Small firms and system builders want to run ordinary ATX mainboards in a 19-inch rack, often in shallow wall cabinets. They need an empty 1U rackmount server chassis, sold without mainboard, supply or drives, that one person can fill with a screwdriver. The front needs a power button, a reset button that a passing sleeve does not press, power and disk lights, and two USB 3 sockets. Machines run day and night indoors in dusty rooms. They are shut down and drawn forward by hand for service.

Cost matters: this is a lower-middle product, compared on price with other plain cases. The maker is a sheet metal firm with punching, laser cutting, presses, folding, welding and painting. It has the usual suppliers of castings, mouldings, turned and extruded parts, gaskets, circuit boards, cable sets and fasteners.

| Need | Target or limit |
|---|---|
| Volume | 3,000 a year |
| Rack | EIA-310, 1U: pitch 44.45 mm, front 482.6, holes 465.1 x 31.75, M6 screws with 15 mm cup washers, 450 between posts |
| Room | at most 470 mm behind the posts' front face, 45 in front |
| Empty mass | at most 5 kg |
| Board | ATX, 305 x 244; port opening 158.75 wide with 2.54 bare at each end; 28 mm cooler on a processor standing 8 above the board |
| Card | one full-height PCIe card, lying flat |
| Supply | Flex ATX, 81.5 x 40.5 x 150, or 1U, 100 x 40.5 x 220 |
| Drives | two 3.5-inch, plus one 2.5-inch with a Flex supply |
| Contents | 4.5 kg: board 2, supply 1, 3.5-inch drives 0.75 each; a full machine may rest on a shelf or M4-fixed slide rails |
| Cooling | 150 W at an air rise of 15 K or less |
| Handling | 150 N pull at each side; 35 N push on a USB plug |

# The design

Sizes are in mm. x runs across from the middle, y back from the front face, z up from the underside.

**What one rack unit leaves**

1. *Height.* The body is 44 high in a pitch of 44.45. With 1.0 sheet above and below, 42 is left inside. Supplies take 40.5 of it, so nothing can be stacked over or under them.

2. *Loads.* The full machine weighs 4.3 + 4.5 = 8.8 kg, or 86 N. The other loads are 150 N on a handle and 35 N on a USB plug.

3. *Air.* 150 W at 15 K needs 150 / (1.2 x 1005 x 15) = 0.0083 m³/s, or 8.3 l/s.

**Fitting board, drives and supply into the depth**

4. *Rear.* Card bracket (120), ports with borders (164) and wide supply (100) take 384 of the 428 inside. The 44 left over would hold one small fan, so the fans go to the front and blow back.

5. *Drives lie crosswise between fans and board.* The depth adds up as 40 to the fan wall, 13.5 for its flanges, 105 for the drive plates, 244 for the board and 12 behind the rear wall. With gaps this makes 420. Drives set lengthwise need 147 in place of 105. That is 460 behind the posts, and the last 10 does not hold their plugs. The model has both plates the same way round. Crosswise, with the left one turned by the builder so that the drives' plugs face each other, they share about 190 - 2 x 71.7 = 46.6 between the two drives.

6. *Third drive.* A Flex supply ends at y 257 and its bracket at 246. The drive plates end at 160. A 2.5-inch drive, 70 wide, stands between them on 7 mm posts. A 220 mm supply takes this room instead, once the posts are unscrewed.

**Getting a 28 mm cooler under the lid**

7. *Low board.* The board stands 4 above the floor. Above it remain 43 - 5 - 1.6 = 36.4, and 28.4 above the processor. Common 6.35 posts would leave 26. The price is little room for the board's solder joints, so a 0.25 polycarbonate film covers the floor under the board.

8. *Other boards.* Nine ATX posts are clinched in. Five more, for other hole patterns, are hexagons held by screws, because a post with no hole above it must come out.

9. *Ports.* The opening's lower edge belongs 2.24 under the posts' tops, at z 2.76. That lies in the wall's lower bend, so the opening runs through both bends.

**A shell that stays under 5 kg**

10. *Sheet.* Floor and lid weigh 2 x 0.43 x 0.42 x 7.85 = 2.8 kg per millimetre of thickness. At 1.5 they alone would add 1.4 kg and break the limit. Tray, lid and walls are 1.0 galvanised steel, whose bare laps also earth them. The front panel is 1.0 plain steel, painted.

11. *Lid.* The sides step in by 1.2, so the lid's skirts lie flush. The lid's front edge is bent down 30 degrees and wedges under the panel's top flange. Six countersunk screws hold it.

12. *Rear wall.* It is recessed 12, so that the card's screw tab, 11.4 deep, stays inside the body.

13. *Two supplies.* Their screw patterns differ, so each has its own adapter plate on the same four wall screws. The wide one is packed loose. An angle bracket holds the supply's inner end.

**Moving the air**

14. *Fans.* Six 40 x 20 fans give 4.7 l/s each in free air and 80 Pa when blocked. Four would not do: at 20 Pa they give 18.8 x (1 - 20 / 80) = 14.1 l/s, but half of it blows back through the two empty seats, and 7.1 is left for the case. Pressure grows with the square of the flow, so 11 l/s takes 20 x (11 / 7.1)² = 48 Pa, at which six give 28.2 x (1 - 48 / 80) = 11.3. With one stopped, and its seat counted as open, five give about 13.6 at 34 Pa, of which 4.5 blow back and 9 are left. These are estimates with the port opening shut, still to be tested. Every buyer pays for all six. The two inner fans share the plugs of the two on the left, as many ordinary boards have fewer than six fan sockets; a shared plug draws 2 x 0.2 = 0.4 A and reports the speed of one fan.

15. *Fan service.* Each fan slides down into slots. Two shoulder screws guide it and two upper ones clamp it. On their way to the cable windows, leads cross the open inlets of the three fans on the left and the last on the right, 1.8 in front and held by nothing, so a blade could catch one. Wire guards, about 3 deep, must be screwed to these four inlets before the fans are lowered, and the air tested with them.

16. *Way in and out.* The panel has 178 hexagonal holes, 5 across flats, about 3,850 mm². A magnetic nylon filter clings behind them. Six fans leave only 8 behind the panel's flange to reach its tab, so the tab is long and lies 8 back over the fans, in the 1 left under the lid. The filter is lifted 3, drawn back and taken out. Air leaves by 25 slots in each side, the vented slot blank, the supply and any gaps in the board's port shield.

17. *Backflow.* Slit foam pads close the two cable windows in the fan wall.

**Hanging it, pulling it, pressing it**

18. *Ears.* Hung by the ears alone, 86 N acting 210 back puts 86 x 210 / (2 x 29.6) = 305 N on each lower ear screw. From the washer's edge to the ear's leg is 8. Half the ear's height, 2 thick, has a modulus of 14.5 mm³, so the stress is 168 MPa. Wings of the 1.0 panel sheet would see four times that and yield. The ears are therefore separate, in S235, 2.0 thick.

19. *Handles.* Zinc castings, 9 wide, with threaded feet. At 10 wide they would all but touch the rack screws' washers. At 150 N the bar bends with 150 x 35.6 / 4 = 1,335 N mm on about 35 mm³, or 38 MPa.

20. *Controls.* Power stands 0.8 proud and reset is flush. The USB sockets are trapped between the panel and a steel channel, so plugs do not push on the switch board.

**Making 3,000 a year**

- Tray, lid, walls, panel, adapters and USB bar: turret punched, and all but the flat adapters folded. This needs one thickness, standard punches, and holes that either end clear of the bends or run right through them. Tapped collars give 2.1 of thread in 1.0 sheet.
- Drive plates, supply bracket, slot blank and ears: press dies, then folded.
- Panel, USB bar, ears and handles: powder coated black.
- Handles: die cast, with draft.
- Caps: moulded ABS, with even walls.
- Film and foam pads: steel-rule dies.
- Bought: fans, filter, USB cable set, switches, lamps, posts, clinch nuts and screws. The two small boards are made by a board supplier.

**Order of assembly**

1. Clinch posts and nuts into the tray. Stick the film down and screw in the removable posts.
2. Fit rear wall, supply bracket, and fan wall with its foam pads.
3. Build the panel: sockets, lamp board, switch board with caps, USB bar. Fix it to the tray.
4. Screw handles to ears, and ears to the sides.
5. Fit drive plates, adapter and slot blank, and pack the wide adapter.
6. Lower the fans and clamp them. Fit the filter.
7. Feed the leads through the foam, then slide on the lid.

**Check against the brief**

The model that follows does not yet have the floor ribs or the wire guards on four fans. Both hold up its release.

| Target | Verdict |
|---|---|
| Volume | met by the processes chosen: 3,000 in 250 working days is 12 a day |
| 1U pitch, rack width | met, but for the floor's sag on rails: 44 high, 0.45 spare before paint; 482.6 wide; 434 between the posts |
| M6 with 15 cup washers | met beside the handles: 232.55 - 7.5 - 224 = 1.05 before paint, where a handle 10 wide would leave 0.05 and about 0.08 of powder coat would use it up. Only about 1.1 of zinc is left outside the handle's screws; whether it cracks as they are tightened has to be tested. Missed where units adjoin: the washers reach 1.15 past the unit's pitch, above and below. Would the buyer take smaller ones there? |
| Depth | met: 418 of 470 behind the posts' face, 40 of 45 in front |
| Mass | met: 4.3 kg of 5 |
| Board, ports | met: 408 - 160 = 248 for a board of 244; opening 158.75, with 2.54 bare. A standard port shield, 44.45 high, does not go into 42, so a low one must be found or made |
| Cooler | not shown: 28.4 for a 28 cooler, so the lid must stay flat, and its own weight alone may bend it by 0.3. Lids must be measured in place, and stiffened beside the cooler if they touch it |
| Card, supplies, drives | met: their tops are at 38.4, 42 and 33.1, under the lid at 43; the card needs a riser, which is not included; the 2.5-inch drive fits only with a Flex supply |
| Contents | met on a shelf; missed on rails, where the floor still spans from side to side and may sag: 1 to 2 is estimated, and the pitch spares 0.45. Ribs must be pressed across the floor as far as the supply, which has only 0.5 under it; they take room from the solder joints, and their height has to be worked out and the sag tested. If ribs low enough for the joints do not keep it within 0.45, a cross rail must go between drives and board, for which the depth has 470 - 418 = 52 to spare |
| 15 K at 150 W | met on a shelf by estimate, still to be tested: 11 l/s gives 150 / (1.2 x 1005 x 0.011) = 11.3 K, and 9 l/s with one fan stopped about 14 K; four fans would give about 17.5 K. Missed on rails until a test shows otherwise: slide rails would cover most of the side slots and make it hotter, so the six fans have to be tested on rails too, and vents added at the rear if they give under 8.3 l/s |
| 150 N a side | met by calculation: handle 38 MPa, where zinc yields at about 200; ear bend 150 x 5.3 / 29 = 27 MPa of 235; about 150 x 6.3 / (2 x 4.8) = 98 N pull on each ear screw |
| 35 N on a USB plug | met by calculation: 35 x 23.3 x 42.9 / 66.2 = 528 N mm on about 18 mm³, or about 30 MPa in the bar, whose steel yields at 140 or more |
| Day and night, in dust | not shown: the air sums take a clean filter. How soon dust brings it under 8.3 l/s must be tested, to set when it is cleaned, and the fans' rated hours got from their maker |
| Front controls | met: two buttons, two lamps, two USB 3 sockets; reset stands 0 proud and takes 2.6 N |
| Screwdriver only | met for the screws, all cross-recessed; whether fingers can hold a removable post against its screw's locking patch has to be tested, or plain screws used there |
| Cost | not costed: prices for 3,000 a year must be set against other plain cases before release |

Still open: the mainboard reads the speed of only four of the six fans, so one on each shared plug can stop unseen. That leaves four, and about 17.5 K. Would the buyer pay for a small board that watches every fan?

Trade-offs I accept:
- Hung by its ears alone, a full case droops at the rear and its floor sags by an estimated 1 to 2 mm. It belongs on a shelf or rails.
- The handles' opening, about 29 high, takes fingers and not a hand.
- The rear wall is held together only by its top flange until it is screwed in.

design.py (build123d, millimetres) builds the pieces and their assembly, and ends with product, the parts list, where each made piece names the folder of its shop programs. Its other words: bodies: what moves as one, the first standing still; joins: how the copies of a body hold; joints: a tree, each at 0 in the pose drawn; after: joints that move first; holds_by: the pair that keeps a setting, or hand, or load; stops: copies that meet at the end of a range; cables: drawn only; order: each copy with the way it comes from, and how far; show: about six seconds of the product at work; comes_out: pulls right out; carries: the load of its use; yearly: how many are made in a year; spec: the ratings, loads, sizes and flows of such a product; tools: tool points with their payload. Part 1 of 2:

FILE: design.py
"""1U rackmount ATX server chassis. x runs across from the middle, y back from the front face, z up from the underside."""

from math import cos, radians, sin, tan

from build123d import *


# Shell
WIDTH, DEPTH, HEIGHT = 430, 420, 44
T, R = 1, 1  # sheet and inside bend radius
SIDE, MID, RIM = WIDTH / 2, HEIGHT / 2, HEIGHT - T  # the lid lies on the rim
GAP, FIT, CORNER = 0.4, 0.2, 0.5  # between neighbouring edges; each side of a nested piece; radius of stamped corners
STEP, STEP_Z, RAMP = T + FIT, 28.2, 4.4
RIM_X, SKIRT_Z = 207, 32.7
TRAY_Y, TAB_Y = T + FIT, 2 * T + R  # the tray's sides begin behind the panel; its rims, and tabs on a flange, behind a bend
PANEL_D = 12  # flanges of the front panel
LID_Y = PANEL_D + GAP
LAP_X, LAP_L, LAP_ANGLE, LAP_END = 205.5, 6, radians(30), 15.5  # the lid's front edge is bent down and wedges under the panel's top flange
LIP_X, LIP_Y, LIP_STEP_Y = 209, 4.2, 14.8  # the floor steps up over the panel's bottom flange
LIP_NOTCH_Y, LIP_NOTCH_Z = 20.5, 3
VENT_W, VENT_H, VENT_Z, VENT_PITCH = 2.5, 22.5, 15.5, 5  # the slots end clear of both bends
VENT_ROWS = [(254, 21), (384.5, 4)]  # first slot, count
RAIL_Y, RAIL_Z = (67, 224, 372), 17  # M4 for slide rails
DRIVER_D, DRIVER_Z = 6, 28.5  # a notch, open to the top under the lid's skirt, is the way in to the card screw

# Forms and screws
CLEAR, CSK_D, CSK_HOLE = 3.4, 4.7, 3.3
COLLAR_H = 1.1  # tapped collars
DIMPLE_D, DIMPLE_H = 5.4, STEP + FIT
FLOOR_SCREW_X = (-183, -68, 68, 183)
FRONT_SCREW_Y, LID_SCREW_Y, UPPER_SCREW_Z = 8, (61, 370.5), 36.8
CLINCH_D, STANDOFF_D, STANDOFF_AF = 4.2, 5.4, 5.5  # M3 self-clinching parts; the board's have the wide barrel; hexagons unscrew
STANDOFF_H, PLATE_Z = 5, 6  # the low board leaves 28 for a cooler
EAR_CLEAR, EAR_CSK_D, EAR_NUT_D, EAR_SCREW_Y = 4.4, 6, 5.4, TRAY_Y + 7  # the ears hang on M4 screws; a clinch nut keeps 7 from the edge

# Rear wall
REAR_Y, REAR_X, REAR_TAB_X = 408, 211.5, SIDE - T - FIT
REAR_D, REAR_TAB_Z, REAR_SCREW_Y, REAR_SCREW_Z = DEPTH - REAR_Y, 24.5, 415.5, 19.5
REAR_NOTCH = (-197, -85, 416)  # in the top flange: from x, to x, from y
RIM_END = REAR_Y - 4  # the tray's rim ends before the supply adapter's collars
CUT_Y, OPENING_Y = T + R + 0.5, 3.5  # cuts run through a bend; the supply's opening through both, clear of its screws' heads
REAR_GAPS = [(-60, 60), (150, 155)]  # the lower flange is parted under the ports and under the supply

# Board holes, right of and forward of hole A: the nine of ATX, and those that only other boards have
ATX_X, ATX_Y = -193.7, REAR_Y - 12.27
ATX_HOLES = [(0, 0), (124.46, 0), (281.94, 22.86), *[(x, y) for y in (154.94, 227.33) for x in (0, 124.46, 281.94)]]
SPARE_HOLES = [(58.42, 154.94), *[(78.74, y) for y in (0, 154.94, 177.8, 227.33)]]
PORT_X = (ATX_X + 131.98, ATX_X + 131.98 + 158.75)  # ATX port opening; its lower edge, 2.24 under the board, would lie in a bend, so it runs through both
PORT_BORDER = 2.54  # ATX: the wall stays bare beside the opening, for the rim of the board's port shield
FILM, FILM_T, FILM_HOLE = (ATX_X - 17.5, ATX_X + 289.5, ATX_Y - 234.5, ATX_Y + 11), 0.25, 7  # clear insulation under the low board

# PCIe full-height bracket, lying flat with the card's solder side up; its screw tab is set off to that side
BLANK_T, BLANK_L, BLANK_W, TONGUE_L, TONGUE_W = 0.86, 120, 18.42, 8, 10.19
CARD_TAB, CARD_TAB_L, CARD_JOG, CARD_NOTCH = (2.54, 21.59), 11.43, 3, 4.42  # CARD_TAB: its edges, above the bracket's lower edge
CARD_X, CARD_Z = -197, 26  # CARD_X: face of the ledge that the bracket is screwed to
CARD_LOW, CARD_TIP = CARD_Z - BLANK_W / 2, CARD_X + BLANK_L
CARD_SCREW_Y, CARD_SCREW_Z = REAR_Y + 5.08, CARD_LOW + BLANK_W
CARD_OPENING = (-191, -89, CARD_Z - 7, CARD_Z + 7)
LEDGE_Z, LEDGE_D = (19, 39), 11
LEDGE_WINDOW = (-REAR_X, CARD_X + CUT_Y, LEDGE_Z[0] - 2)  # from x, to x, from z; it runs up through the bend
BRIDGE_X, BRIDGE_L, BRIDGE_W, BRIDGE_H = -81, 18, 4, 2.2  # holds the tongue
BLANK_VENT, BLANK_VENT_X = (5, 10), [-184 + 8 * i for i in range(12)]

# Supplies, 40.5 high: Flex ATX 81.5 x 150, or 1U 100 x 220 at most on the wide adapter; either takes its own 6-32 screws
SUPPLY_X, SUPPLY_Z, SUPPLY_W, SUPPLY_L = 156.8, 1.5, 81.5, 150
WIDE_X, WIDE_L = 155, 220
SUPPLY_OPENING, ADAPTER_SCREWS = (105.5, 204.5), (105, 20)
ADAPTER = (PORT_X[1] + PORT_BORDER, 212, SUPPLY_Z, RIM - 0.5)  # from x, to x, from z, to z, as for all openings and boards
ADAPTER_WINDOWS = [(131, 188, 4.5, 38.5), (126, 136, 28.5, 38.5), (115, 134, 15, 31), (180, 200, 10, 31)]  # they overlap into one
SUPPLY_HOLES = [(SUPPLY_X + SUPPLY_W / 2 - x, SUPPLY_Z + z) for x, z in ((4.4, 4), (4.4, 36), (76, 5), (76, 37))]  # Flex ATX pattern
SUPPLY_HOLE_D = 3.8
WIDE_WINDOWS, WIDE_HOLES, WIDE_SLOT = [(116, 194, 5, 39), (107, 127, 12, 32), (183, 203, 12, 32)], (90, 31), 5.8  # slots, as makers' holes differ
WIDE_AT = (178, 177, 90)  # the wide adapter is packed loose in the empty bay
BRACKET_Y, LONG_BRACKET_Y = (REAR_Y - T - length - GAP for length in (SUPPLY_L, WIDE_L))
BRACKET_D, BRACKET_H, BRACKET_LUG, BRACKET_HOLE_Z, BRACKET_HOLE_X = 11, 18, 19, 11, 36

# Fan wall and 40 x 20 fans
WALL_Y, WALL_D, WALL_X = 40, 13.5, 210.3
WALL_TAB_X, WALL_TAB_Z, WALL_TAB_D = SIDE - T - DIMPLE_H, (8, 36), 16
WALL_NOTCH = (WALL_Y - 0.5, WALL_Y + WALL_TAB_D + 0.5)  # in the tray's rim
FAN, FAN_D, FAN_HOLES, FAN_PITCH = 40, 20, 32, 44
SEAT_X = [-156 + FAN_PITCH * i for i in range(6)]
FAN_X = SEAT_X  # four fans would fall short, and blow back through the empty seats
SEAT, SEAT_R = (37, 32), 14
FAN_SLOT, KEY = 4.2, (8.4, 8)  # a fan slides in from above, its screws in slots, their heads through windows that run through the bend
SHOULDER = (4, T + FIT)  # the lower screws only guide it and the upper ones clamp it
FAN_SLOT_Z = MID - (FAN_HOLES + SHOULDER[0]) / 2  # the shoulders rest in the slots' ends
FAN_SLOT_X = [x + s * FAN_HOLES / 2 for x in SEAT_X for s in (-1, 1)]
WIRE_SLOT, WIRE_Z = (4, 9), 11
CABLE_WINDOWS, CABLE_H, CABLE_R = [(-197, 14), (158, 90)], 28, 6  # x, width
GROMMET_T, GROMMET_LIP = 4, 4  # foam behind each window stops the backflow and keeps the leads off the cut edges
GROMMET_SLOTS = [(0, 10, 7.4), (-3, 48, 4.4)]  # off the window's middle, length, height; a slot stretches to pass the plugs

# Drive plates and drive holes (SFF-8301 and SFF-8201)
PLATE_X, PLATE_Y, PLATE_L, PLATE_W, PLATE_LIP = (-118, 72), 107.2, 169, 105, 5.5
WAIST_X, WAIST_IN, WAIST_OUT = 64.5, 21.5, 36
FINGER_D, FINGER_PITCH = 29, 58
PLATE_HOLES = (157, 79)
SMALL_HOLES, SMALL_X = (76.6, 61.72), -18.2  # 2.5-inch drive, M3
LARGE_X, LARGE_W, LARGE_SLOT = [-30.4 + x for x in (0, 44.45, 76.2)], 95.25, 3.8  # 3.5-inch drive, 6-32
FLOOR_DRIVE = (164.4, 202.8)
DRIVE_POST_H, DRIVE_TAP, DRIVE_STUD = 7, 5, 3  # posts screw into the third drive and lift its plugs over the board

# Front panel
HEX_AF, HEX_X, HEX_PITCH, HEX_COLUMNS = 5, -48, (12, 8), 25
FILTER, FILTER_T, FILTER_TAB = (310, 35), 1, 20  # nylon mesh in a magnetic frame; with the lid off it lifts out by its tab, so wide
MESH_T, MESH_PITCH, MESH_THREAD, MESH_CELLS = 0.4, 3, 0.3, (102, 10)
LED_D, LED_AT = 3, [(130.5, 30.6), (130.5, 17.2)]
LED_POSTS, SWITCH_POSTS = [(122, z) for _, z in LED_AT], [(138.5, MID), (204.7, MID)]
POST_HEAD, LED_POST_H, SWITCH_POST_H = 5.6, 6, 10  # blind standoffs, riveted flush
USB_X, USB_MOUTH, USB_SHELL, USB_DEPTH = (148.6, 161.8), (5.12, 12.5), (6, 13.4), 8.8  # USB type A
USB_BODY, USB_TAIL, USB_END = (12, 22), (9, 16), 34
RESET_X, RESET_D, POWER_X, POWER_D = 176.7, 5.8, 192.7, 11.4
PLAY = 0.3  # each side of caps, lamps and sockets in the panel
PANEL_HOLES = [(LED_D + 2 * PLAY, LED_AT), (RESET_D + 2 * PLAY, [(RESET_X, MID)]), (POWER_D + 2 * PLAY, [(POWER_X, MID)])]
STEM_D, SWITCH_H, STROKE = 3.5, 8.5, 0.25  # 6 x 6 tactile switches
SWITCH_PINS, LED_PINS, WIRE_PINS = (6.5, 4.5), 2.54, 4.2
POWER_PROUD, RESET_PROUD = 0.8, 0  # reset lies flush, so that a brush does not work it
CAP_WALL, CAP_BORE = 1.2, STEM_D - 0.1  # a cap is pressed onto its stem; the flats of its six-sided socket crush
CAP_Y = SWITCH_POST_H - SWITCH_H  # the stem's tip and the cap's flange stand clear of the panel, so that no sum of tolerances presses the switch
PCB, PCB_R, PCB_HOLE = 1.6, 1, 3.5  # a board is set by the play of its screws
SWITCH_BOARD, LED_BOARD = (134.3, 209, 5, 39), (107.5, 133.7, 10, 38)
USB_WINDOW = (USB_X[0] - USB_BODY[0] / 2 - PLAY, USB_X[1] + USB_BODY[0] / 2 + PLAY, MID - USB_BODY[1] / 2 - PLAY, MID + USB_BODY[1] / 2 + PLAY)
BAR_Y, BAR_D, BAR_Z = SWITCH_POST_H + PCB, 6, (4, 40)  # a steel channel behind the switch board takes the push of the USB plugs
BAR_WINDOWS = [(143.6, 166.8, 13.5, 30.5), (170.5, 199, 8.5, 27.5)]  # for the sockets' tails, and for the solder joints and wires
SWITCH_WIRES, LED_WIRES = [(POWER_X, 14.5), (RESET_X, 14.5)], [(114.5, z) for _, z in LED_AT]
RELIEF, RELIEF_D = 4, 1.6  # each wire is threaded through a hole beside its pad, which takes the pull

# Ears (EIA-310, 19 inch, 1U) and handles
RACK_W, RACK_H, RACK_HOLES = 482.6, 43.65, (465.1, 31.75)
EAR_T, EAR_R, EAR_LEG, EAR_CORNER, EAR_SLOT = 2, 1.6, 13, 2, (10.5, 6.6)
HANDLE_X, HANDLE_W = 219.5, 9  # clear of the rack screws' 15 mm washers
HANDLE_H, HANDLE_REACH, HANDLE_BAR = 41.6, 38, 6
HANDLE_BEND, HANDLE_EDGE, DRAFT, CORE_DRAFT = 12, 3.5, 0.7, 1.1
HANDLE_SCREWS, HANDLE_TAP, HANDLE_DRILL = HANDLE_H - HANDLE_BAR, 8, 10  # M3, depths
HANDLE_SCREW_X = 221.3  # in the middle of what bears on the ear's flat

# Plugs lie loose in the empty case: their sizes, and each one's place and heading
USB_PLUG, FAN_PLUG, PAIR_PLUG = (37, 30, 9), (13, 10, 5), (14, 5.2, 2.6)
USB_NECK, USB_NOSE, USB_AT = (10, 17), (9, 26, 6), (64, 329.5, 180)
FAN_PLUGS = [(-185, 219, 60), (-168, 256, 95), (164, 178, 90), (-122, 298, 135)]
PAIR_PLUGS = [(-12, 283, 175), (-9, 274, 195), (-13, 261, 225), (-8, 254, 245)]

# Middle lines of the folded sections
H = T / 2
HALF_TRAY = [(SIDE - H, H), (SIDE - H, STEP_Z), (SIDE - H - STEP, STEP_Z + RAMP), (SIDE - H - STEP, RIM - H), (RIM_X, RIM - H)]
TRAY_LINE = [(-x, z) for x, z in reversed(HALF_TRAY)] + HALF_TRAY
LIP_LINE = [(LIP_Y, T + H), (LIP_STEP_Y, T + H), (LIP_STEP_Y + RAMP, H), (LIP_NOTCH_Y, H)]
LID_LINE = [(H - SIDE, SKIRT_Z), (H - SIDE, HEIGHT - H), (SIDE - H, HEIGHT - H), (SIDE - H, SKIRT_Z)]
LAP_Y = PANEL_D + T / tan(LAP_ANGLE) + H * tan(LAP_ANGLE / 2)  # the lap touches the flange's lower edge
LAP_LINE = [(LAP_Y - LAP_L * cos(LAP_ANGLE), HEIGHT - H - LAP_L * sin(LAP_ANGLE)), (LAP_Y, HEIGHT - H), (LAP_END, HEIGHT - H)]
REAR_TAB_LINE = [(H - REAR_TAB_X, REAR_TAB_Z), (H - REAR_TAB_X, T + H), (REAR_TAB_X - H, T + H), (REAR_TAB_X - H, REAR_TAB_Z)]
WALL_TAB_LINE = [(H - WALL_TAB_X, WALL_TAB_D), (H - WALL_TAB_X, H), (WALL_TAB_X - H, H), (WALL_TAB_X - H, WALL_TAB_D)]
PLATE_LINE = [(H - PLATE_W / 2, T - PLATE_LIP), (H - PLATE_W / 2, H), (PLATE_W / 2 - H, H), (PLATE_W / 2 - H, T - PLATE_LIP)]
BRACKET_LINE = [(-BRACKET_D, T + H), (-H, T + H), (-H, BRACKET_H)]
LEDGE_LINE = [(CARD_X + H, LEDGE_D), (CARD_X + H, H), (LEDGE_WINDOW[1], H)]
BLANK_LINE = [(CARD_X - BLANK_T / 2, CARD_TAB_L - BLANK_T), (CARD_X - BLANK_T / 2, -BLANK_T / 2), (CARD_TIP, -BLANK_T / 2)]
EAR_LINE = [(EAR_T / 2, EAR_LEG), (EAR_T / 2, EAR_T / 2), (RACK_W / 2 - SIDE, EAR_T / 2)]
FILTER_TAB_LINE = [*[((FILTER[1] - MESH_T) / 2, z) for z in (-FILTER_T, T - PANEL_D)], *[(RIM - H - MID, z) for z in (-16, -27)]]  # under the lid's lap, then between fans and lid


def channel_line(depth, low=T, high=RIM):
    """Section of a cross wall in y and z; its flanges point to the rear."""
    return [(depth, low + H), (H, low + H), (H, high - H), (depth, high - H)]


def blank_outline(start):
    """The card bracket in x and z, from its tab's end at start round its tongue and back."""
    def edge(tab, side):
        strip, tongue, jog = CARD_Z + side * BLANK_W / 2, CARD_Z + side * TONGUE_W / 2, CARD_X + CARD_JOG
        return [(start, tab), (jog, tab), (jog + tab - strip, strip), (CARD_TIP - TONGUE_L, strip), (CARD_TIP - TONGUE_L, tongue), (CARD_TIP, tongue)]
    return edge(CARD_LOW + CARD_TAB[0], -1) + edge(CARD_LOW + CARD_TAB[1], 1)[::-1]


def seat(x, y, z, out):
    """Where a screw's head bears, and the way that it faces."""
    return Location(Plane((x, y, z), z_dir=out))


def grid(x, y, pitch):
    return [(x + i * pitch[0] / 2, y + j * pitch[1] / 2) for i in (-1, 1) for j in (-1, 1)]


def pair(x, y, pitch, upright=False):
    return [(x, y + s * pitch / 2) if upright else (x + s * pitch / 2, y) for s in (-1, 1)]


def facing(x, y, z):
    """A part whose z axis points to the front."""
    return Pos(x, y, z) * Rot(90, 0, 0)


def lying(x, y, heading):
    """On the floor, or on the film that covers its left part."""
    return Pos(x, y, T + (FILM_T if x < FILM[1] else 0)) * Rot(0, 0, heading)


def both_sides(y, z, x=SIDE):
    return [seat(s * x, y, z, (s, 0, 0)) for s in (-1, 1)]


def from_below(y, xs=FLOOR_SCREW_X):
    return [seat(x, y, 0, DOWN) for x in xs]


UP, DOWN, FRONT, BACK, LEFT, RIGHT = (0, 0, 1), (0, 0, -1), (0, -1, 0), (0, 1, 0), (-1, 0, 0), (1, 0, 0)
BASE = (Align.CENTER, Align.CENTER, Align.MIN)
TOP = (Align.CENTER, Align.CENTER, Align.MAX)

# Screw seats in the chassis
LID_SIDE_SEATS = [s for y in LID_SCREW_Y for s in both_sides(y, UPPER_SCREW_Z)]
LID_TOP_SEATS = [seat(x, DEPTH - 3.5, HEIGHT, UP) for x in (-70, 106)]
PANEL_SEATS = from_below(FRONT_SCREW_Y)
WALL_SEATS = from_below(49.6)
DIMPLE_SEATS = both_sides(50.6, 22.5, SIDE - DIMPLE_H)
REAR_SEATS = from_below(REAR_SCREW_Y) + both_sides(REAR_SCREW_Y, REAR_SCREW_Z)
REAR_THREADS = from_below(REAR_SCREW_Y) + both_sides(REAR_SCREW_Y, REAR_SCREW_Z, REAR_TAB_X + T)
BRACKET_SEATS, LONG_BRACKET_SEATS = (from_below(y - 6.5, (SUPPLY_X - BRACKET_HOLE_X, SUPPLY_X + BRACKET_HOLE_X)) for y in (BRACKET_Y, LONG_BRACKET_Y))
EAR_UPPER_SEATS = both_sides(EAR_SCREW_Y, UPPER_SCREW_Z, SIDE + EAR_T)
EAR_LOWER_SEATS = both_sides(EAR_SCREW_Y, HEIGHT - UPPER_SCREW_Z, SIDE + EAR_T)
EAR_NUT_SEATS, NUT_SEATS = ([seat(s * (SIDE - STEP - T), y, UPPER_SCREW_Z, (-s, 0, 0)) for y in ys for s in (-1, 1)]
                            for ys in ([EAR_SCREW_Y], LID_SCREW_Y))
HANDLE_SEATS = [seat(x, EAR_T, z, BACK) for x, z in grid(0, MID, (2 * HANDLE_SCREW_X, HANDLE_SCREWS))]
RAIL_SEATS = [s for y in RAIL_Y for s in both_sides(y, RAIL_Z)]
STANDOFFS, SPARE_POSTS = ([(ATX_X + x, ATX_Y - y) for x, y in places] for places in (ATX_HOLES, SPARE_HOLES))
DRIVE_POSTS = grid(*FLOOR_DRIVE, SMALL_HOLES)
SPARE_SEATS, FLOOR_DRIVE_SEATS = ([seat(x, y, 0, DOWN) for x, y in posts] for posts in (SPARE_POSTS, DRIVE_POSTS))
ADAPTER_SEATS = [seat(x, REAR_Y + T, z, BACK) for x, z in grid(WIDE_X, MID, ADAPTER_SCREWS)]
CARD_SEAT = seat(CARD_X - BLANK_T, CARD_SCREW_Y, CARD_SCREW_Z, LEFT)
FAN_SEATS, GUIDE_SEATS = ([seat(x, WALL_Y + under, z, BACK) for at in FAN_X for x, z in pair(at, MID + s * FAN_HOLES / 2, FAN_HOLES)]
                          for under, s in ((T, 1), (SHOULDER[1], -1)))
BAR_SEATS = [seat(x, BAR_Y + T, z, BACK) for x, z in SWITCH_POSTS]
EAR_HOLES = [([seat(EAR_T, EAR_SCREW_Y, s * (UPPER_SCREW_Z - MID), RIGHT) for s in (-1, 1)], EAR_CLEAR, EAR_CSK_D),
             ([seat(HANDLE_SCREW_X - SIDE, EAR_T, s * HANDLE_SCREWS / 2, BACK) for s in (-1, 1)], CSK_HOLE, CSK_D)]
SWITCH_PADS = [p for at in SWITCH_WIRES for p in pair(*at, WIRE_PINS)]
LED_PADS = [p for at in LED_WIRES for p in pair(*at, WIRE_PINS, True)]

SWITCH_RELIEFS, LED_RELIEFS = [(x, z - RELIEF) for x, z in SWITCH_PADS], [(x - RELIEF, z) for x, z in LED_PADS]
PLATE_POSTS = [p for x in PLATE_X for p in grid(x, PLATE_Y, PLATE_HOLES)]
HANDLE_FEET = pair(HANDLE_SCREW_X - HANDLE_X, 0, HANDLE_SCREWS, True)


def folded(plane, line, start, end, t=T, r=R):
    """Sheet that is folded along a middle line in the plane, from start to end along the plane's normal."""
    with BuildPart() as sheet:
        with BuildSketch(plane.offset(start)):
            with BuildLine():
                FilletPolyline(*line, radius=r + t / 2)
            trace(line_width=t)
        extrude(amount=end - start, dir=plane.z_dir)
    return sheet.part


def block(x0, x1, y0, y1, z0, z1):
    """A box between limits, to cut with."""
    return Solid.make_box(abs(x1 - x0), abs(y1 - y0), abs(z1 - z0), Plane((min(x0, x1), min(y0, y1), min(z0, z1))))


def rectangle(x0, x1, y0, y1, mode=Mode.ADD):
    with Locations((x0, y0)):
        Rectangle(x1 - x0, y1 - y0, align=Align.MIN, mode=mode)


def cut(*blocks):
    add(list(blocks), mode=Mode.SUBTRACT)


def holes(seats, d, y=0, depth=4):
    """Holes under the seats, in a piece whose origin lies at y."""
    with Locations((0, -y, 0)), Locations(*seats):
        Cylinder(d / 2, depth, align=TOP, mode=Mode.SUBTRACT)


def countersinks(seats, hole=CSK_HOLE, d=CSK_D):
    holes(seats, hole)
    with Locations(*seats):
        Cone(hole / 2, d / 2, (d - hole) / 2, align=TOP, mode=Mode.SUBTRACT)


def collars(seats, under, y=0, d=3):
    """Tapped collars on the far side of a sheet that begins so far under the seats."""
    with Locations((0, -y, 0)), Locations(*seats), Locations((0, 0, -under - T)):
        Cylinder((d + T) / 2, COLLAR_H, align=TOP)
    holes(seats, d, y, under + T + COLLAR_H)

def make_tray():
    with BuildPart() as tray:
        add(folded(Plane.XZ, TRAY_LINE, -DEPTH, -TRAY_Y))
        cut(block(-SIDE, SIDE, 0, LIP_NOTCH_Y, 0, LIP_NOTCH_Z),
            *[block(-SIDE, SIDE, *ys, RIM - CUT_Y, RIM) for ys in ((0, TAB_Y), WALL_NOTCH, (RIM_END, DEPTH))])
        add(folded(Plane.YZ, LIP_LINE, -LIP_X, LIP_X))
        with BuildSketch(Plane.YZ):
            with Locations(*[(y + i * VENT_PITCH, VENT_Z) for y, count in VENT_ROWS for i in range(count)]):
                SlotOverall(VENT_H, VENT_W, rotation=90)
        extrude(amount=SIDE, both=True, mode=Mode.SUBTRACT)
        with BuildSketch(Plane.YZ.offset(-SIDE)):
            SlotCenterPoint((CARD_SCREW_Y, RIM), (CARD_SCREW_Y, DRIVER_Z), DRIVER_D)
        extrude(amount=STEP + T, mode=Mode.SUBTRACT)
        holes([seat(x, y, 0, DOWN) for x, y in STANDOFFS], STANDOFF_D)
        holes([seat(x, y, 0, DOWN) for x, y in PLATE_POSTS] + NUT_SEATS, CLINCH_D)
        holes(EAR_NUT_SEATS, EAR_NUT_D)
        countersinks(WALL_SEATS + REAR_SEATS + BRACKET_SEATS + LONG_BRACKET_SEATS + SPARE_SEATS + FLOOR_DRIVE_SEATS)
        collars(PANEL_SEATS, T)
        collars(EAR_LOWER_SEATS, EAR_T, d=4)
        collars(RAIL_SEATS, 0, d=4)
        with Locations(*DIMPLE_SEATS):  # dimples sink the fan wall's screws and meet its tabs
            with Locations((0, 0, -T)):
                Cone(DIMPLE_D / 2, DIMPLE_D / 2 + DIMPLE_H, DIMPLE_H, align=BASE)
            Cone(DIMPLE_D / 2, DIMPLE_D / 2 + DIMPLE_H, DIMPLE_H, align=BASE, mode=Mode.SUBTRACT)
        holes(DIMPLE_SEATS, CSK_HOLE)
    return tray.part


def make_lid():
    with BuildPart() as lid:
        add(folded(Plane.XZ, LID_LINE, -DEPTH, -LID_Y))
        cut(block(-RIM_X, RIM_X, 0, LAP_END, RIM, HEIGHT))
        add(folded(Plane.YZ, LAP_LINE, -LAP_X, LAP_X))
        countersinks(LID_SIDE_SEATS + LID_TOP_SEATS)
    return lid.part


def make_front_panel():
    with BuildPart() as panel:
        add(folded(Plane.YZ, channel_line(PANEL_D, 0, HEIGHT), -SIDE, SIDE))
        cut(*[block(s * (SIDE - CUT_Y), s * SIDE, T + R, PANEL_D, RIM, HEIGHT) for s in (-1, 1)])
        add(folded(Plane.XZ, LID_LINE, -PANEL_D, -TAB_Y))  # skirts in line with the lid's
        with BuildSketch(Plane.XZ):
            for columns, rows in ((HEX_COLUMNS + 1, 3), (HEX_COLUMNS, 4)):
                with Locations((HEX_X, MID)), GridLocations(*HEX_PITCH, columns, rows):
                    RegularPolygon(HEX_AF / 2, 6, major_radius=False, rotation=90)
            with Locations(*[(x, MID) for x in USB_X]):
                Rectangle(USB_SHELL[0] + 2 * PLAY, USB_SHELL[1] + 2 * PLAY)
            for d, places in PANEL_HOLES:
                with Locations(*places):
                    Circle(d / 2)
        extrude(amount=-T, mode=Mode.SUBTRACT)
        holes(EAR_UPPER_SEATS, EAR_CLEAR)
        countersinks(PANEL_SEATS)
        countersinks([seat(x, 0, z, FRONT) for x, z in LED_POSTS + SWITCH_POSTS], CLINCH_D, POST_HEAD)
    return panel.part


def make_rear_wall():
    with BuildPart() as wall:
        add(folded(Plane.YZ, channel_line(REAR_D), -REAR_X, REAR_X))
        add(folded(Plane.XZ, REAR_TAB_LINE, -REAR_D, -TAB_Y))
        cut(block(*PORT_X, 0, CUT_Y, 0, RIM), block(*SUPPLY_OPENING, 0, OPENING_Y, 0, RIM), *[block(*gap, 0, REAR_D, 0, MID) for gap in REAR_GAPS],
            block(*CARD_OPENING[:2], 0, T, *CARD_OPENING[2:]), block(*LEDGE_WINDOW[:2], 0, CUT_Y, LEDGE_WINDOW[2], RIM),
            block(*REAR_NOTCH[:2], REAR_NOTCH[2] - REAR_Y, REAR_D, MID, RIM))
        add(folded(Plane.XY, LEDGE_LINE, *LEDGE_Z))
        with BuildSketch(Plane.YZ.offset(BRIDGE_X)):
            with Locations((0, CARD_Z)):
                Trapezoid(BRIDGE_L, BRIDGE_H, 45, rotation=90, align=(Align.CENTER, Align.MIN))
        extrude(amount=BRIDGE_W / 2, both=True)
        with BuildSketch(Plane.YZ.offset(BRIDGE_X)):
            with Locations((T, CARD_Z)):
                Trapezoid(BRIDGE_L, BRIDGE_H, 45, rotation=90, align=(Align.CENTER, Align.MIN))
        extrude(amount=BRIDGE_W / 2, both=True, mode=Mode.SUBTRACT)
        holes(ADAPTER_SEATS, CLEAR, REAR_Y)
        collars(REAR_THREADS + LID_TOP_SEATS, T, REAR_Y)
        collars([CARD_SEAT], BLANK_T, REAR_Y)
    return wall.part


def make_fan_wall():
    with BuildPart() as wall:
        add(folded(Plane.YZ, channel_line(WALL_D), -WALL_X, WALL_X))
        add(folded(Plane.XY, WALL_TAB_LINE, *WALL_TAB_Z))
        with BuildSketch(Plane.XZ):
            with Locations(*[(x, MID) for x in SEAT_X]):
                RectangleRounded(*SEAT, SEAT_R)
            with Locations(*[(x + FAN_PITCH / 2, WIRE_Z) for x in SEAT_X]):
                SlotOverall(WIRE_SLOT[1], WIRE_SLOT[0], rotation=90)
            for x, w in CABLE_WINDOWS:
                with Locations((x, MID)):
                    RectangleRounded(w, CABLE_H, CABLE_R)
            with Locations(*[(x, FAN_SLOT_Z + HEIGHT / 2) for x in FAN_SLOT_X]):
                SlotOverall(HEIGHT, FAN_SLOT, rotation=90)
        extrude(amount=-T, mode=Mode.SUBTRACT)
        cut(*[block(x - KEY[0] / 2, x + KEY[0] / 2, 0, KEY[1], RIM - CUT_Y, RIM) for x in FAN_SLOT_X])
        collars(WALL_SEATS + DIMPLE_SEATS, T, WALL_Y)
    return wall.part


def make_drive_plate():
    with BuildPart() as plate:
        add(folded(Plane.YZ, PLATE_LINE, -PLATE_L / 2, PLATE_L / 2))
        with BuildSketch():
            Polygon((WAIST_X, -WAIST_IN), (PLATE_L / 2, -WAIST_OUT), (PLATE_L / 2, WAIST_OUT), (WAIST_X, WAIST_IN), align=None)
            mirror(about=Plane.YZ)
            with GridLocations(FINGER_PITCH, 0, 2, 1):
                Circle(FINGER_D / 2)
            with Locations(*grid(SMALL_X, 0, SMALL_HOLES)):
                Circle(CLEAR / 2)
        extrude(amount=T, mode=Mode.SUBTRACT)
        with BuildSketch(Plane.XY.offset(T)):  # open slots for the 3.5-inch drive
            with Locations(*[p for x in LARGE_X for p in pair(x, 0, LARGE_W + 10, True)]):
                SlotCenterToCenter(10, LARGE_SLOT, rotation=90)
        extrude(amount=-CUT_Y, mode=Mode.SUBTRACT)
        countersinks([seat(x, y, T, UP) for x, y in grid(0, 0, PLATE_HOLES)])
    return plate.part


def adapter_frame(windows):
    with BuildPart() as frame:
        with BuildSketch(Plane.XZ):
            rectangle(*ADAPTER)
            for window in windows:
                rectangle(*window, Mode.SUBTRACT)
        extrude(amount=T)
        collars(ADAPTER_SEATS, T, REAR_Y)
    return frame.part


def make_supply_adapter():
    with BuildPart() as adapter:
        add(adapter_frame(ADAPTER_WINDOWS))
        holes([seat(x, 0, z, BACK) for x, z in SUPPLY_HOLES], SUPPLY_HOLE_D)
    return adapter.part


def make_wide_adapter():
    with BuildPart() as adapter:
        add(adapter_frame(WIDE_WINDOWS))
        with BuildSketch(Plane.XZ):
            with Locations(*grid(WIDE_X, MID, WIDE_HOLES)):
                SlotOverall(WIDE_SLOT, SUPPLY_HOLE_D)
        extrude(amount=T, mode=Mode.SUBTRACT)
    return adapter.part


def make_supply_bracket():
    with BuildPart() as bracket:
        add(folded(Plane.YZ, BRACKET_LINE, SUPPLY_X - SUPPLY_W / 2, SUPPLY_X + SUPPLY_W / 2))
        inner = SUPPLY_W / 2 - BRACKET_LUG
        cut(block(SUPPLY_X - inner, SUPPLY_X + inner, -CUT_Y, 0, 0, BRACKET_H))
        holes([seat(SUPPLY_X + s * BRACKET_HOLE_X, 0, BRACKET_HOLE_Z, BACK) for s in (-1, 1)], SUPPLY_HOLE_D)
        collars(BRACKET_SEATS, T, BRACKET_Y)
    return bracket.part


def make_slot_blank():
    with BuildPart() as blank:
        add(folded(Plane.XY, BLANK_LINE, CARD_LOW, CARD_LOW + CARD_TAB[1], BLANK_T))
        with BuildSketch(Plane.XZ):
            Polygon(*blank_outline(CARD_X - T), align=None)
            with Locations(*[(x, CARD_Z) for x in BLANK_VENT_X]):
                RectangleRounded(*BLANK_VENT, T, mode=Mode.SUBTRACT)
        extrude(amount=CARD_TAB_L, both=True, mode=Mode.INTERSECT)
        with BuildSketch(Plane.YZ.offset(CARD_X)):  # the screw's notch is open to the tab's upper edge
            with Locations((CARD_SCREW_Y - REAR_Y, CARD_SCREW_Z + CARD_NOTCH)):
                SlotCenterToCenter(2 * CARD_NOTCH, CARD_NOTCH, rotation=90)
        extrude(amount=-BLANK_T, mode=Mode.SUBTRACT)
    return blank.part


def make_usb_bar():
    with BuildPart() as bar:
        add(folded(Plane.YZ, channel_line(BAR_D, *BAR_Z), *SWITCH_BOARD[:2]))
        cut(*[block(x0, x1, 0, T, z0, z1) for x0, x1, z0, z1 in BAR_WINDOWS])
        holes(BAR_SEATS, CLEAR, BAR_Y)
    return bar.part


def make_insulating_film():
    with BuildPart() as film:
        with BuildSketch() as outline:
            rectangle(*FILM)
            fillet(outline.vertices(), CORNER)
            with Locations(*STANDOFFS, *SPARE_POSTS):
                Circle(FILM_HOLE / 2, mode=Mode.SUBTRACT)
        extrude(amount=FILM_T)
    return film.part


def make_grommet(n):
    """The foam for cable window n, about the window's middle; its adhesive side is at z = GROMMET_T."""
    (_, width), (x, length, height) = CABLE_WINDOWS[n], GROMMET_SLOTS[n]
    with BuildPart() as grommet:
        with BuildSketch():
            RectangleRounded(width + 2 * GROMMET_LIP, CABLE_H + 2 * GROMMET_LIP, GROMMET_LIP)
            with Locations((x, 0)):
                SlotOverall(length, height, mode=Mode.SUBTRACT)
        extrude(amount=GROMMET_T)
    return grommet.part


def make_narrow_grommet():
    return make_grommet(0)


def make_wide_grommet():
    return make_grommet(1)


def make_ear():
    """The right ear, about the middle of the chassis' front corner; turned over, it is the left one."""
    with BuildPart() as ear:
        add(folded(Plane.XY, EAR_LINE, -RACK_H / 2, RACK_H / 2, EAR_T, EAR_R))
        fillet(ear.edges().filter_by(Axis.Y).group_by(Axis.X)[-1] + ear.edges().filter_by(Axis.X).group_by(Axis.Y)[-1], EAR_CORNER)
        with BuildSketch(Plane.XZ):
            with Locations((RACK_HOLES[0] / 2 - SIDE, 0)), GridLocations(0, RACK_HOLES[1], 1, 2):
                SlotOverall(*EAR_SLOT)
        extrude(amount=-EAR_T, mode=Mode.SUBTRACT)
        for seats, hole, d in EAR_HOLES:
            countersinks(seats, hole, d)
    return ear.part


def handle_outside():
    """The handle before it is hollowed. It stands on its feet at z = 0, its length along y."""
    with BuildPart() as body:
        with BuildSketch():
            Rectangle(HANDLE_W, HANDLE_H)
        extrude(amount=HANDLE_REACH, taper=DRAFT)
        fillet(body.edges().filter_by(Axis.X).group_by(Axis.Z)[-1], HANDLE_BEND)
        fillet([e for e in body.edges() if e.center().Z > 1 and abs(e.center().X) > 1], HANDLE_EDGE)
    return body.part

def handle_casting():
    with BuildPart() as casting:
        add(handle_outside())
        with BuildSketch(Plane.YZ) as hollow:
            Trapezoid(HANDLE_H - 2 * HANDLE_BAR, HANDLE_REACH - HANDLE_BAR, 90 - CORE_DRAFT, align=(Align.CENTER, Align.MIN))
            fillet(hollow.vertices().group_by(Axis.Y)[-1], HANDLE_BEND - HANDLE_BAR)
        extrude(amount=HANDLE_W, both=True, mode=Mode.SUBTRACT)
    return casting.part


def make_handle():
    with BuildPart() as handle:
        add(handle_casting())
        feet = [seat(x, y, 0, DOWN) for x, y in HANDLE_FEET]
        holes(feet, 2.5, depth=HANDLE_DRILL)
        holes(feet, 3, depth=HANDLE_TAP)
    return handle.part

def make_cap(d, proud):
    """A button cap; z = 0 is the front of its flange and the floor of its socket."""
    with BuildPart() as cap:
        with BuildSketch():
            Circle(d / 2)
        extrude(amount=CAP_Y + proud, taper=1)
        fillet(cap.edges().group_by(Axis.Z)[-1], 0.4)
        with BuildSketch():
            Circle(d / 2 + CAP_WALL)
        extrude(amount=-CAP_WALL, taper=1)
        with BuildSketch():
            Circle(CAP_BORE / 2 + CAP_WALL)
        extrude(amount=-3 * CAP_WALL, taper=1)
        with BuildSketch():
            RegularPolygon(CAP_BORE / 2, 6, major_radius=False)
        extrude(amount=-3 * CAP_WALL, mode=Mode.SUBTRACT)
        if d > CAP_BORE + 5 * CAP_WALL:  # the large cap is cored out
            with BuildSketch(Plane.XY.offset(-CAP_WALL)):
                Circle(d / 2 - CAP_WALL)
                Circle(CAP_BORE / 2 + CAP_WALL, mode=Mode.SUBTRACT)
                Circle(CAP_WALL)
            extrude(amount=CAP_Y + proud, mode=Mode.SUBTRACT)
            fillet(cap.edges(Select.LAST).group_by(Axis.Z)[-1], 0.3)
    return cap.part


def make_power_cap():
    return make_cap(POWER_D, POWER_PROUD)


def make_reset_cap():
    return make_cap(RESET_D, RESET_PROUD)


def make_board(outline, posts, pins, window=None):
    """A bare board, drawn as seen from the front."""
    with BuildPart() as board:
        with BuildSketch() as shape:
            rectangle(*outline)
            if window:
                rectangle(*window, Mode.SUBTRACT)
            fillet(shape.vertices(), PCB_R)
        extrude(amount=PCB)
        holes([seat(x, y, PCB, UP) for x, y in posts], PCB_HOLE)
        for d, places in pins:
            holes([seat(x, y, PCB, UP) for x, y in places], d)
    return board.part


def make_switch_board():
    pins = [(1.1, [p for x in (POWER_X, RESET_X) for p in grid(x, MID, SWITCH_PINS)]), (0.85, SWITCH_PADS), (RELIEF_D, SWITCH_RELIEFS)]
    return make_board(SWITCH_BOARD, SWITCH_POSTS, pins, USB_WINDOW)


def make_led_board():
    pins = [(0.9, [p for at in LED_AT for p in pair(*at, LED_PINS, True)]), (0.85, LED_PADS), (RELIEF_D, LED_RELIEFS)]
    return make_board(LED_BOARD, LED_POSTS, pins)


# Bought parts
def make_screw(d, length, head_d, head_h=0, shoulder=None):
    """A cross-recessed screw; countersunk if the head has no height."""
    with BuildPart() as screw:
        Cylinder(d / 2, length, align=TOP)
        if shoulder:
            Cylinder(shoulder[0] / 2, shoulder[1], align=TOP)
        if head_h:
            Cylinder(head_d / 2, head_h, align=BASE)
            fillet(screw.edges().group_by(Axis.Z)[-1], head_h / 2)
        else:
            Cone(d / 2, head_d / 2, (head_d - d) / 2, align=TOP)
        with Locations((0, 0, head_h)), PolarLocations(0, 2, angular_range=180):
            Box(0.8 * d, 0.2 * d, 0.4 * d, align=TOP, mode=Mode.SUBTRACT)
    return screw.part


def make_standoff(length, d=CLINCH_D, blind=False):
    """A blind one stands on its shoulder, and its shank is riveted over into the sheet's countersink."""
    with BuildPart() as standoff:
        Cylinder(d / 2, length, align=BASE)
        if blind:
            Cone(POST_HEAD / 2, d / 2, (POST_HEAD - d) / 2, align=BASE)
            with Locations((0, 0, T)):
                Cylinder(POST_HEAD / 2, length - T, align=BASE)
        with Locations((0, 0, length)):
            Hole(1.5, length - 1.5 * blind)
    return standoff.part


def make_hex_standoff(length, depth, stud=0):
    """It is tapped M3 so deep from below, and may end in a stud."""
    with BuildPart() as standoff:
        with BuildSketch():
            RegularPolygon(STANDOFF_AF / 2, 6, major_radius=False)
        extrude(amount=length)
        Cylinder(1.5, length + stud, align=BASE)
        Cylinder(1.5, depth, align=BASE, mode=Mode.SUBTRACT)
    return standoff.part


def make_clinch_nut(d, shank, body, height):
    with BuildPart() as nut:
        Cylinder(shank / 2, 0.9, align=TOP)
        Cylinder(body / 2, height, align=BASE)
        Hole(d / 2)
    return nut.part


def make_dust_filter():
    """The frame clings to the panel at z = 0; the tab leaves its upper edge and lies back over the fans."""
    with BuildPart() as dust:
        cell = Wire.make_rect(MESH_PITCH - MESH_THREAD, MESH_PITCH - MESH_THREAD)
        extrude(Face(Wire.make_rect(*FILTER), [at * cell for at in GridLocations(MESH_PITCH, MESH_PITCH, *MESH_CELLS)]), MESH_T, dir=DOWN)
        with BuildSketch():
            Rectangle(*FILTER)
            Rectangle(*[MESH_PITCH * n for n in MESH_CELLS], mode=Mode.SUBTRACT)
        extrude(amount=-FILTER_T)
        add(folded(Plane.YZ, FILTER_TAB_LINE, -FILTER_TAB / 2, FILTER_TAB / 2, MESH_T))
    return dust.part


def make_fan_frame():
    """z = 0 is the face that the air leaves by."""
    with BuildPart() as frame:
        with BuildSketch():
            RectangleRounded(FAN, FAN, 3)
        extrude(amount=FAN_D)
        with BuildSketch(Plane.XY.offset(3.5)):  # waist between the flanges
            Rectangle(FAN, FAN)
            Circle(FAN / 2 + 0.5, mode=Mode.SUBTRACT)
            with GridLocations(FAN_HOLES, FAN_HOLES, 2, 2):  # ribs round the screw holes
                Circle(3.95, mode=Mode.SUBTRACT)
        extrude(amount=FAN_D - 7, mode=Mode.SUBTRACT)
        Cylinder(FAN / 2 - 1, FAN_D, align=BASE, mode=Mode.SUBTRACT)
        with BuildSketch():  # motor plate and struts
            Circle(10)
            with PolarLocations(0, 2, 45, 180):
                Rectangle(FAN - 1, 2)
        extrude(amount=2)
        Cylinder(4, 12, align=BASE)
        with Locations((0, 0, FAN_D)), GridLocations(FAN_HOLES, FAN_HOLES, 2, 2):
            Hole(1.6)
    return frame.part


def make_fan_rotor():
    with BuildPart() as rotor:
        with Locations((0, 0, 11)), PolarLocations(14, 7):
            Box(10, 0.8, 15, rotation=(35, 0, 0))
        Cylinder(FAN / 2 - 1.6, FAN_D, align=BASE, mode=Mode.INTERSECT)
        with Locations((0, 0, 2.5)):
            Cylinder(10.5, 16.5, align=BASE)
        Cylinder(4.05, 12.05, align=BASE, mode=Mode.SUBTRACT)
    return rotor.part


def make_switch():
    with BuildPart() as switch:
        Box(6, 6, 3.5, align=BASE)
        with GridLocations(*SWITCH_PINS, 2, 2):
            Box(0.7, 0.7, 6)
        with Locations((0, 0, 3.5)):
            Hole(STEM_D / 2 + 0.05, 2 + STROKE)
    return switch.part


def make_switch_stem():
    with BuildPart() as stem:
        with Locations((0, 0, SWITCH_H)):
            Cylinder(STEM_D / 2, SWITCH_H - 1.5, align=TOP)
    return stem.part


def make_led():
    """Its tip at z = 0."""
    with BuildPart() as led:
        Cylinder(LED_D / 2, 4.2, align=TOP)
        fillet(led.edges().group_by(Axis.Z)[-1], 1.4)
        with Locations((0, 0, -4.2)):
            Cylinder(1.9, 1, align=TOP)
            with GridLocations(0, LED_PINS, 1, 2):
                Box(0.5, 0.5, 4.5, align=TOP)
    return led.part


def make_usb_socket():
    """The overmould, held between panel and USB bar; z = 0 is the panel's face."""
    with BuildPart() as socket:
        with Locations((0, 0, -T)):
            Box(*USB_BODY, BAR_Y - T, align=TOP)
            Box(*USB_TAIL, 21, align=TOP)
        with Locations((0, 0, -USB_END)):
            Cone(3, 4, 12, align=BASE)
        Box(*USB_SHELL, USB_DEPTH + 1, align=TOP, mode=Mode.SUBTRACT)
    return socket.part


def make_usb_shell():
    with BuildPart() as shell:
        Box(*USB_SHELL, USB_DEPTH + 1, align=TOP)
        Box(*USB_MOUTH, USB_DEPTH + 1, align=TOP, mode=Mode.SUBTRACT)
    return shell.part


def make_usb_tongue():
    with BuildPart() as tongue:
        with Locations((0, 0, -USB_DEPTH)):
            Box(*USB_MOUTH, 1, align=TOP)
        with Locations((-1, 0, 0)):
            Box(1.84, 11.1, USB_DEPTH, align=TOP)
    return tongue.part


def make_plug(length, width, height, ways, rows=1, pitch=2.54):
    """A header plug that lies on z = 0; its lead enters at the origin's end, and its mouth points to +x."""
    with BuildPart() as plug:
        Box(length, width, height, align=(Align.MIN, Align.CENTER, Align.MIN))
        with Locations(Plane((length, 0, height / 2), x_dir=BACK, z_dir=RIGHT)), GridLocations(pitch, pitch, ways, rows):
            Box(1, 1, 10, mode=Mode.SUBTRACT)
    return plug.part


def make_usb_plug():
    with BuildPart() as plug:
        with BuildSketch() as outline:
            rectangle(0, USB_NECK[0], -USB_NECK[1] / 2, USB_NECK[1] / 2)
            rectangle(USB_NECK[0], USB_PLUG[0], -USB_PLUG[1] / 2, USB_PLUG[1] / 2)
            chamfer([v for v in outline.vertices().group_by(Axis.X)[1] if abs(v.Y) > USB_NECK[1] / 2 + 1], 4)
        extrude(amount=USB_PLUG[2])
    return plug.part


if __name__ == "__main__":
    short, handle_screw, ear_screw = make_screw(3, 4, CSK_D), make_screw(3, 8, CSK_D), make_screw(4, 6, EAR_CSK_D)
    wafer, fan_screw = make_screw(3, 4, 5, 0.8), make_screw(3.9, 9.5, 7.4, 3.2)
    spare_screw, guide_screw = make_screw(3, 3, CSK_D), make_screw(3.9, 9.5, 7, 2, SHOULDER)
    long_pan, pan, short_pan = (make_screw(3, length, 5.6, 2.4) for length in (6, 5, 4))
    plate, ear, handle = make_drive_plate(), make_ear(), make_handle()
    standoff, plate_post = make_standoff(STANDOFF_H, STANDOFF_D), make_standoff(PLATE_Z)
    spare_post, drive_post = make_hex_standoff(STANDOFF_H - T, STANDOFF_H - T), make_hex_standoff(DRIVE_POST_H, DRIVE_TAP, DRIVE_STUD)
    nut, ear_nut = make_clinch_nut(3, CLINCH_D, 6.3, 1.5), make_clinch_nut(4, EAR_NUT_D, 7.9, 2)
    fan, rotor, switch, stem, led = make_fan_frame(), make_fan_rotor(), make_switch(), make_switch_stem(), make_led()
    usb, shell, tongue = make_usb_socket(), make_usb_shell(), make_usb_tongue()
    long_post, short_post = make_standoff(SWITCH_POST_H, blind=True), make_standoff(LED_POST_H, blind=True)
    fan_plug, pair_plug = make_plug(*FAN_PLUG, 4), make_plug(*PAIR_PLUG, 2)
    plate_seats = [seat(x, y, PLATE_Z + T, UP) for x, y in PLATE_POSTS]
    board_seats = [seat(x, LED_POST_H + PCB, z, BACK) for x, z in LED_POSTS]
    assembly = Compound(children=[
        Location() * make_tray(),  # Tray-1
        Location() * make_lid(),  # Lid-1
        Location() * make_front_panel(),  # Front panel-1
        Pos(0, REAR_Y, 0) * make_rear_wall(),  # Rear wall-1
        Pos(0, WALL_Y, 0) * make_fan_wall(),  # Fan wall-1
        Pos(0, REAR_Y, 0) * make_supply_adapter(),  # Supply adapter-1
        lying(*WIDE_AT) * Rot(-90, 0, 0) * make_wide_adapter(),  # Wide adapter-1
        Pos(0, BRACKET_Y, 0) * make_supply_bracket(),  # Supply bracket-1
        Pos(0, REAR_Y, 0) * make_slot_blank(),  # Slot blank-1
        Pos(0, BAR_Y, 0) * make_usb_bar(),  # USB bar-1
        Pos(0, 0, T) * make_insulating_film(),  # Insulating film-1
        *[Pos(x, PLATE_Y, PLATE_Z) * plate for x in PLATE_X],  # Drive plate
        *[Pos(s * SIDE, 0, MID) * Rot(0, 90 - 90 * s, 0) * ear for s in (-1, 1)],  # Ear
        *[facing(s * HANDLE_X, 0, MID) * Rot(0, 0, 90 - 90 * s) * handle for s in (-1, 1)],  # Handle
        facing(HEX_X, T, MID) * make_dust_filter(),  # Dust filter-1
        facing(POWER_X, CAP_Y, MID) * make_power_cap(),  # Power cap-1
        facing(RESET_X, CAP_Y, MID) * make_reset_cap(),  # Reset cap-1
        facing(0, SWITCH_POST_H + PCB, 0) * make_switch_board(),  # Switch board-1
        facing(0, LED_POST_H + PCB, 0) * make_led_board(),  # LED board-1
        *[facing(x, SWITCH_POST_H, MID) * switch for x in (POWER_X, RESET_X)],  # Switch
        *[facing(x, SWITCH_POST_H, MID) * stem for x in (POWER_X, RESET_X)],  # Switch stem
        facing(LED_AT[0][0], 0, LED_AT[0][1]) * led,  # Power LED-1
        facing(LED_AT[1][0], 0, LED_AT[1][1]) * led,  # Disk LED-1
        *[facing(x, 0, MID) * usb for x in USB_X],  # USB socket
        *[facing(x, 0, MID) * shell for x in USB_X],  # USB shell
        *[facing(x, 0, MID) * tongue for x in USB_X],  # USB tongue
        *[facing(x, WALL_Y, MID) * fan for x in FAN_X],  # Fan
        *[facing(x, WALL_Y, MID) * rotor for x in FAN_X],  # Fan rotor
        facing(CABLE_WINDOWS[0][0], WALL_Y + T + GROMMET_T, MID) * make_narrow_grommet(),  # Narrow grommet-1
        facing(CABLE_WINDOWS[1][0], WALL_Y + T + GROMMET_T, MID) * make_wide_grommet(),  # Wide grommet-1
        lying(*USB_AT) * make_usb_plug(),  # USB plug-1
        lying(*USB_AT) * Pos(USB_PLUG[0], 0, (USB_PLUG[2] - USB_NOSE[2]) / 2) * make_plug(*USB_NOSE, 10, 2, 2),  # USB plug insert-1
        *[lying(*at) * fan_plug for at in FAN_PLUGS],  # Fan plug
        *[lying(*at) * pair_plug for at in PAIR_PLUGS],  # Header plug
        *[Pos(x, y, 0) * standoff for x, y in STANDOFFS],  # Standoff
        *[Pos(x, y, T) * spare_post for x, y in SPARE_POSTS],  # Spare standoff
        *[Pos(x, y, T) * drive_post for x, y in DRIVE_POSTS],  # Drive standoff
        *[Pos(x, y, 0) * plate_post for x, y in PLATE_POSTS],  # Plate standoff
        *[at * nut for at in NUT_SEATS],  # Clinch nut
        *[at * ear_nut for at in EAR_NUT_SEATS],  # Ear nut
        *[seat(x, 0, z, BACK) * long_post for x, z in SWITCH_POSTS],  # Switch standoff
        *[seat(x, 0, z, BACK) * short_post for x, z in LED_POSTS],  # LED standoff
        *[at * short for at in LID_SIDE_SEATS + LID_TOP_SEATS],  # Lid screw
        *[at * short for at in PANEL_SEATS + WALL_SEATS + BRACKET_SEATS + REAR_SEATS + FLOOR_DRIVE_SEATS],  # Shell screw
        *[at * spare_screw for at in SPARE_SEATS],  # Spare screw
        *[at * short for at in plate_seats],  # Plate screw
        *[at * wafer for at in DIMPLE_SEATS],  # Wall screw
        *[at * ear_screw for at in EAR_UPPER_SEATS + EAR_LOWER_SEATS],  # Ear screw
        *[at * handle_screw for at in HANDLE_SEATS],  # Handle screw
        *[at * pan for at in board_seats],  # Pan screw
        *[at * long_pan for at in BAR_SEATS],  # Bar screw
        *[at * short_pan for at in ADAPTER_SEATS + [CARD_SEAT]],  # Rear screw
        *[at * fan_screw for at in FAN_SEATS],  # Fan screw
        *[at * guide_screw for at in GUIDE_SEATS],  # Guide screw
    ])


def made(folder, material="galvanised steel DX51D", finish="zinc steel"):
    return {"folder": folder, "material": material, "finish": finish}


def bought(name, finish, material, grams):
    return {"bought": name, "finish": finish, "material": material, "grams": grams}


def thread(male, start, end, d=3):
    return {"male": male, "d": d, "pitch": {3: 0.5, 4: 0.7, 3.9: -1.4}[d], "from": [0, 0, start], "to": [0, 0, end]}


def threaded(name, male, start, end, finish="zinc steel", d=3, more=()):
    return {"bought": name, "finish": finish, "material": "steel", "threads": [thread(male, start, end, d), *more]}


def sunk(length, finish="zinc steel", d=3, head=CSK_D):
    return threaded(f"countersunk screw M{d}x{length}, small head {head}, cross recess, locking patch", True, (d - head) / 2, -length, finish, d)


def riveted(length):
    return {**threaded(f"blind rivet-in standoff M3x{length}, knurled shank", False, length, 1.5, BLACK), "set": True}


def copies(name, *numbers):
    return [f"{name}-{n}" for n in numbers]


def put(names, way, travel=30):
    return {"put": names, "from": way, "travel": travel}


def lead(d, *points):
    """A cable through the points, heading from each one's neighbour before to its neighbour after."""
    spots = [Vector(p) for p in points]
    ways = [(b - a).normalized() for a, b in zip(spots[:1] + spots, spots[1:] + spots[-1:])]
    return {"d": d, "finish": "black rubber", "through": [["frame", list(p), list(w)] for p, w in zip(spots, ways)]}


def into(plug, height, side=0):
    """The last two points of a lead that enters a plug."""
    return [(lying(*plug) * Pos(back, side, height / 2)).position for back in (-10, 0)]


def out_of(x, y, z):
    return [(x, y, z), (x, y + 4, z)]
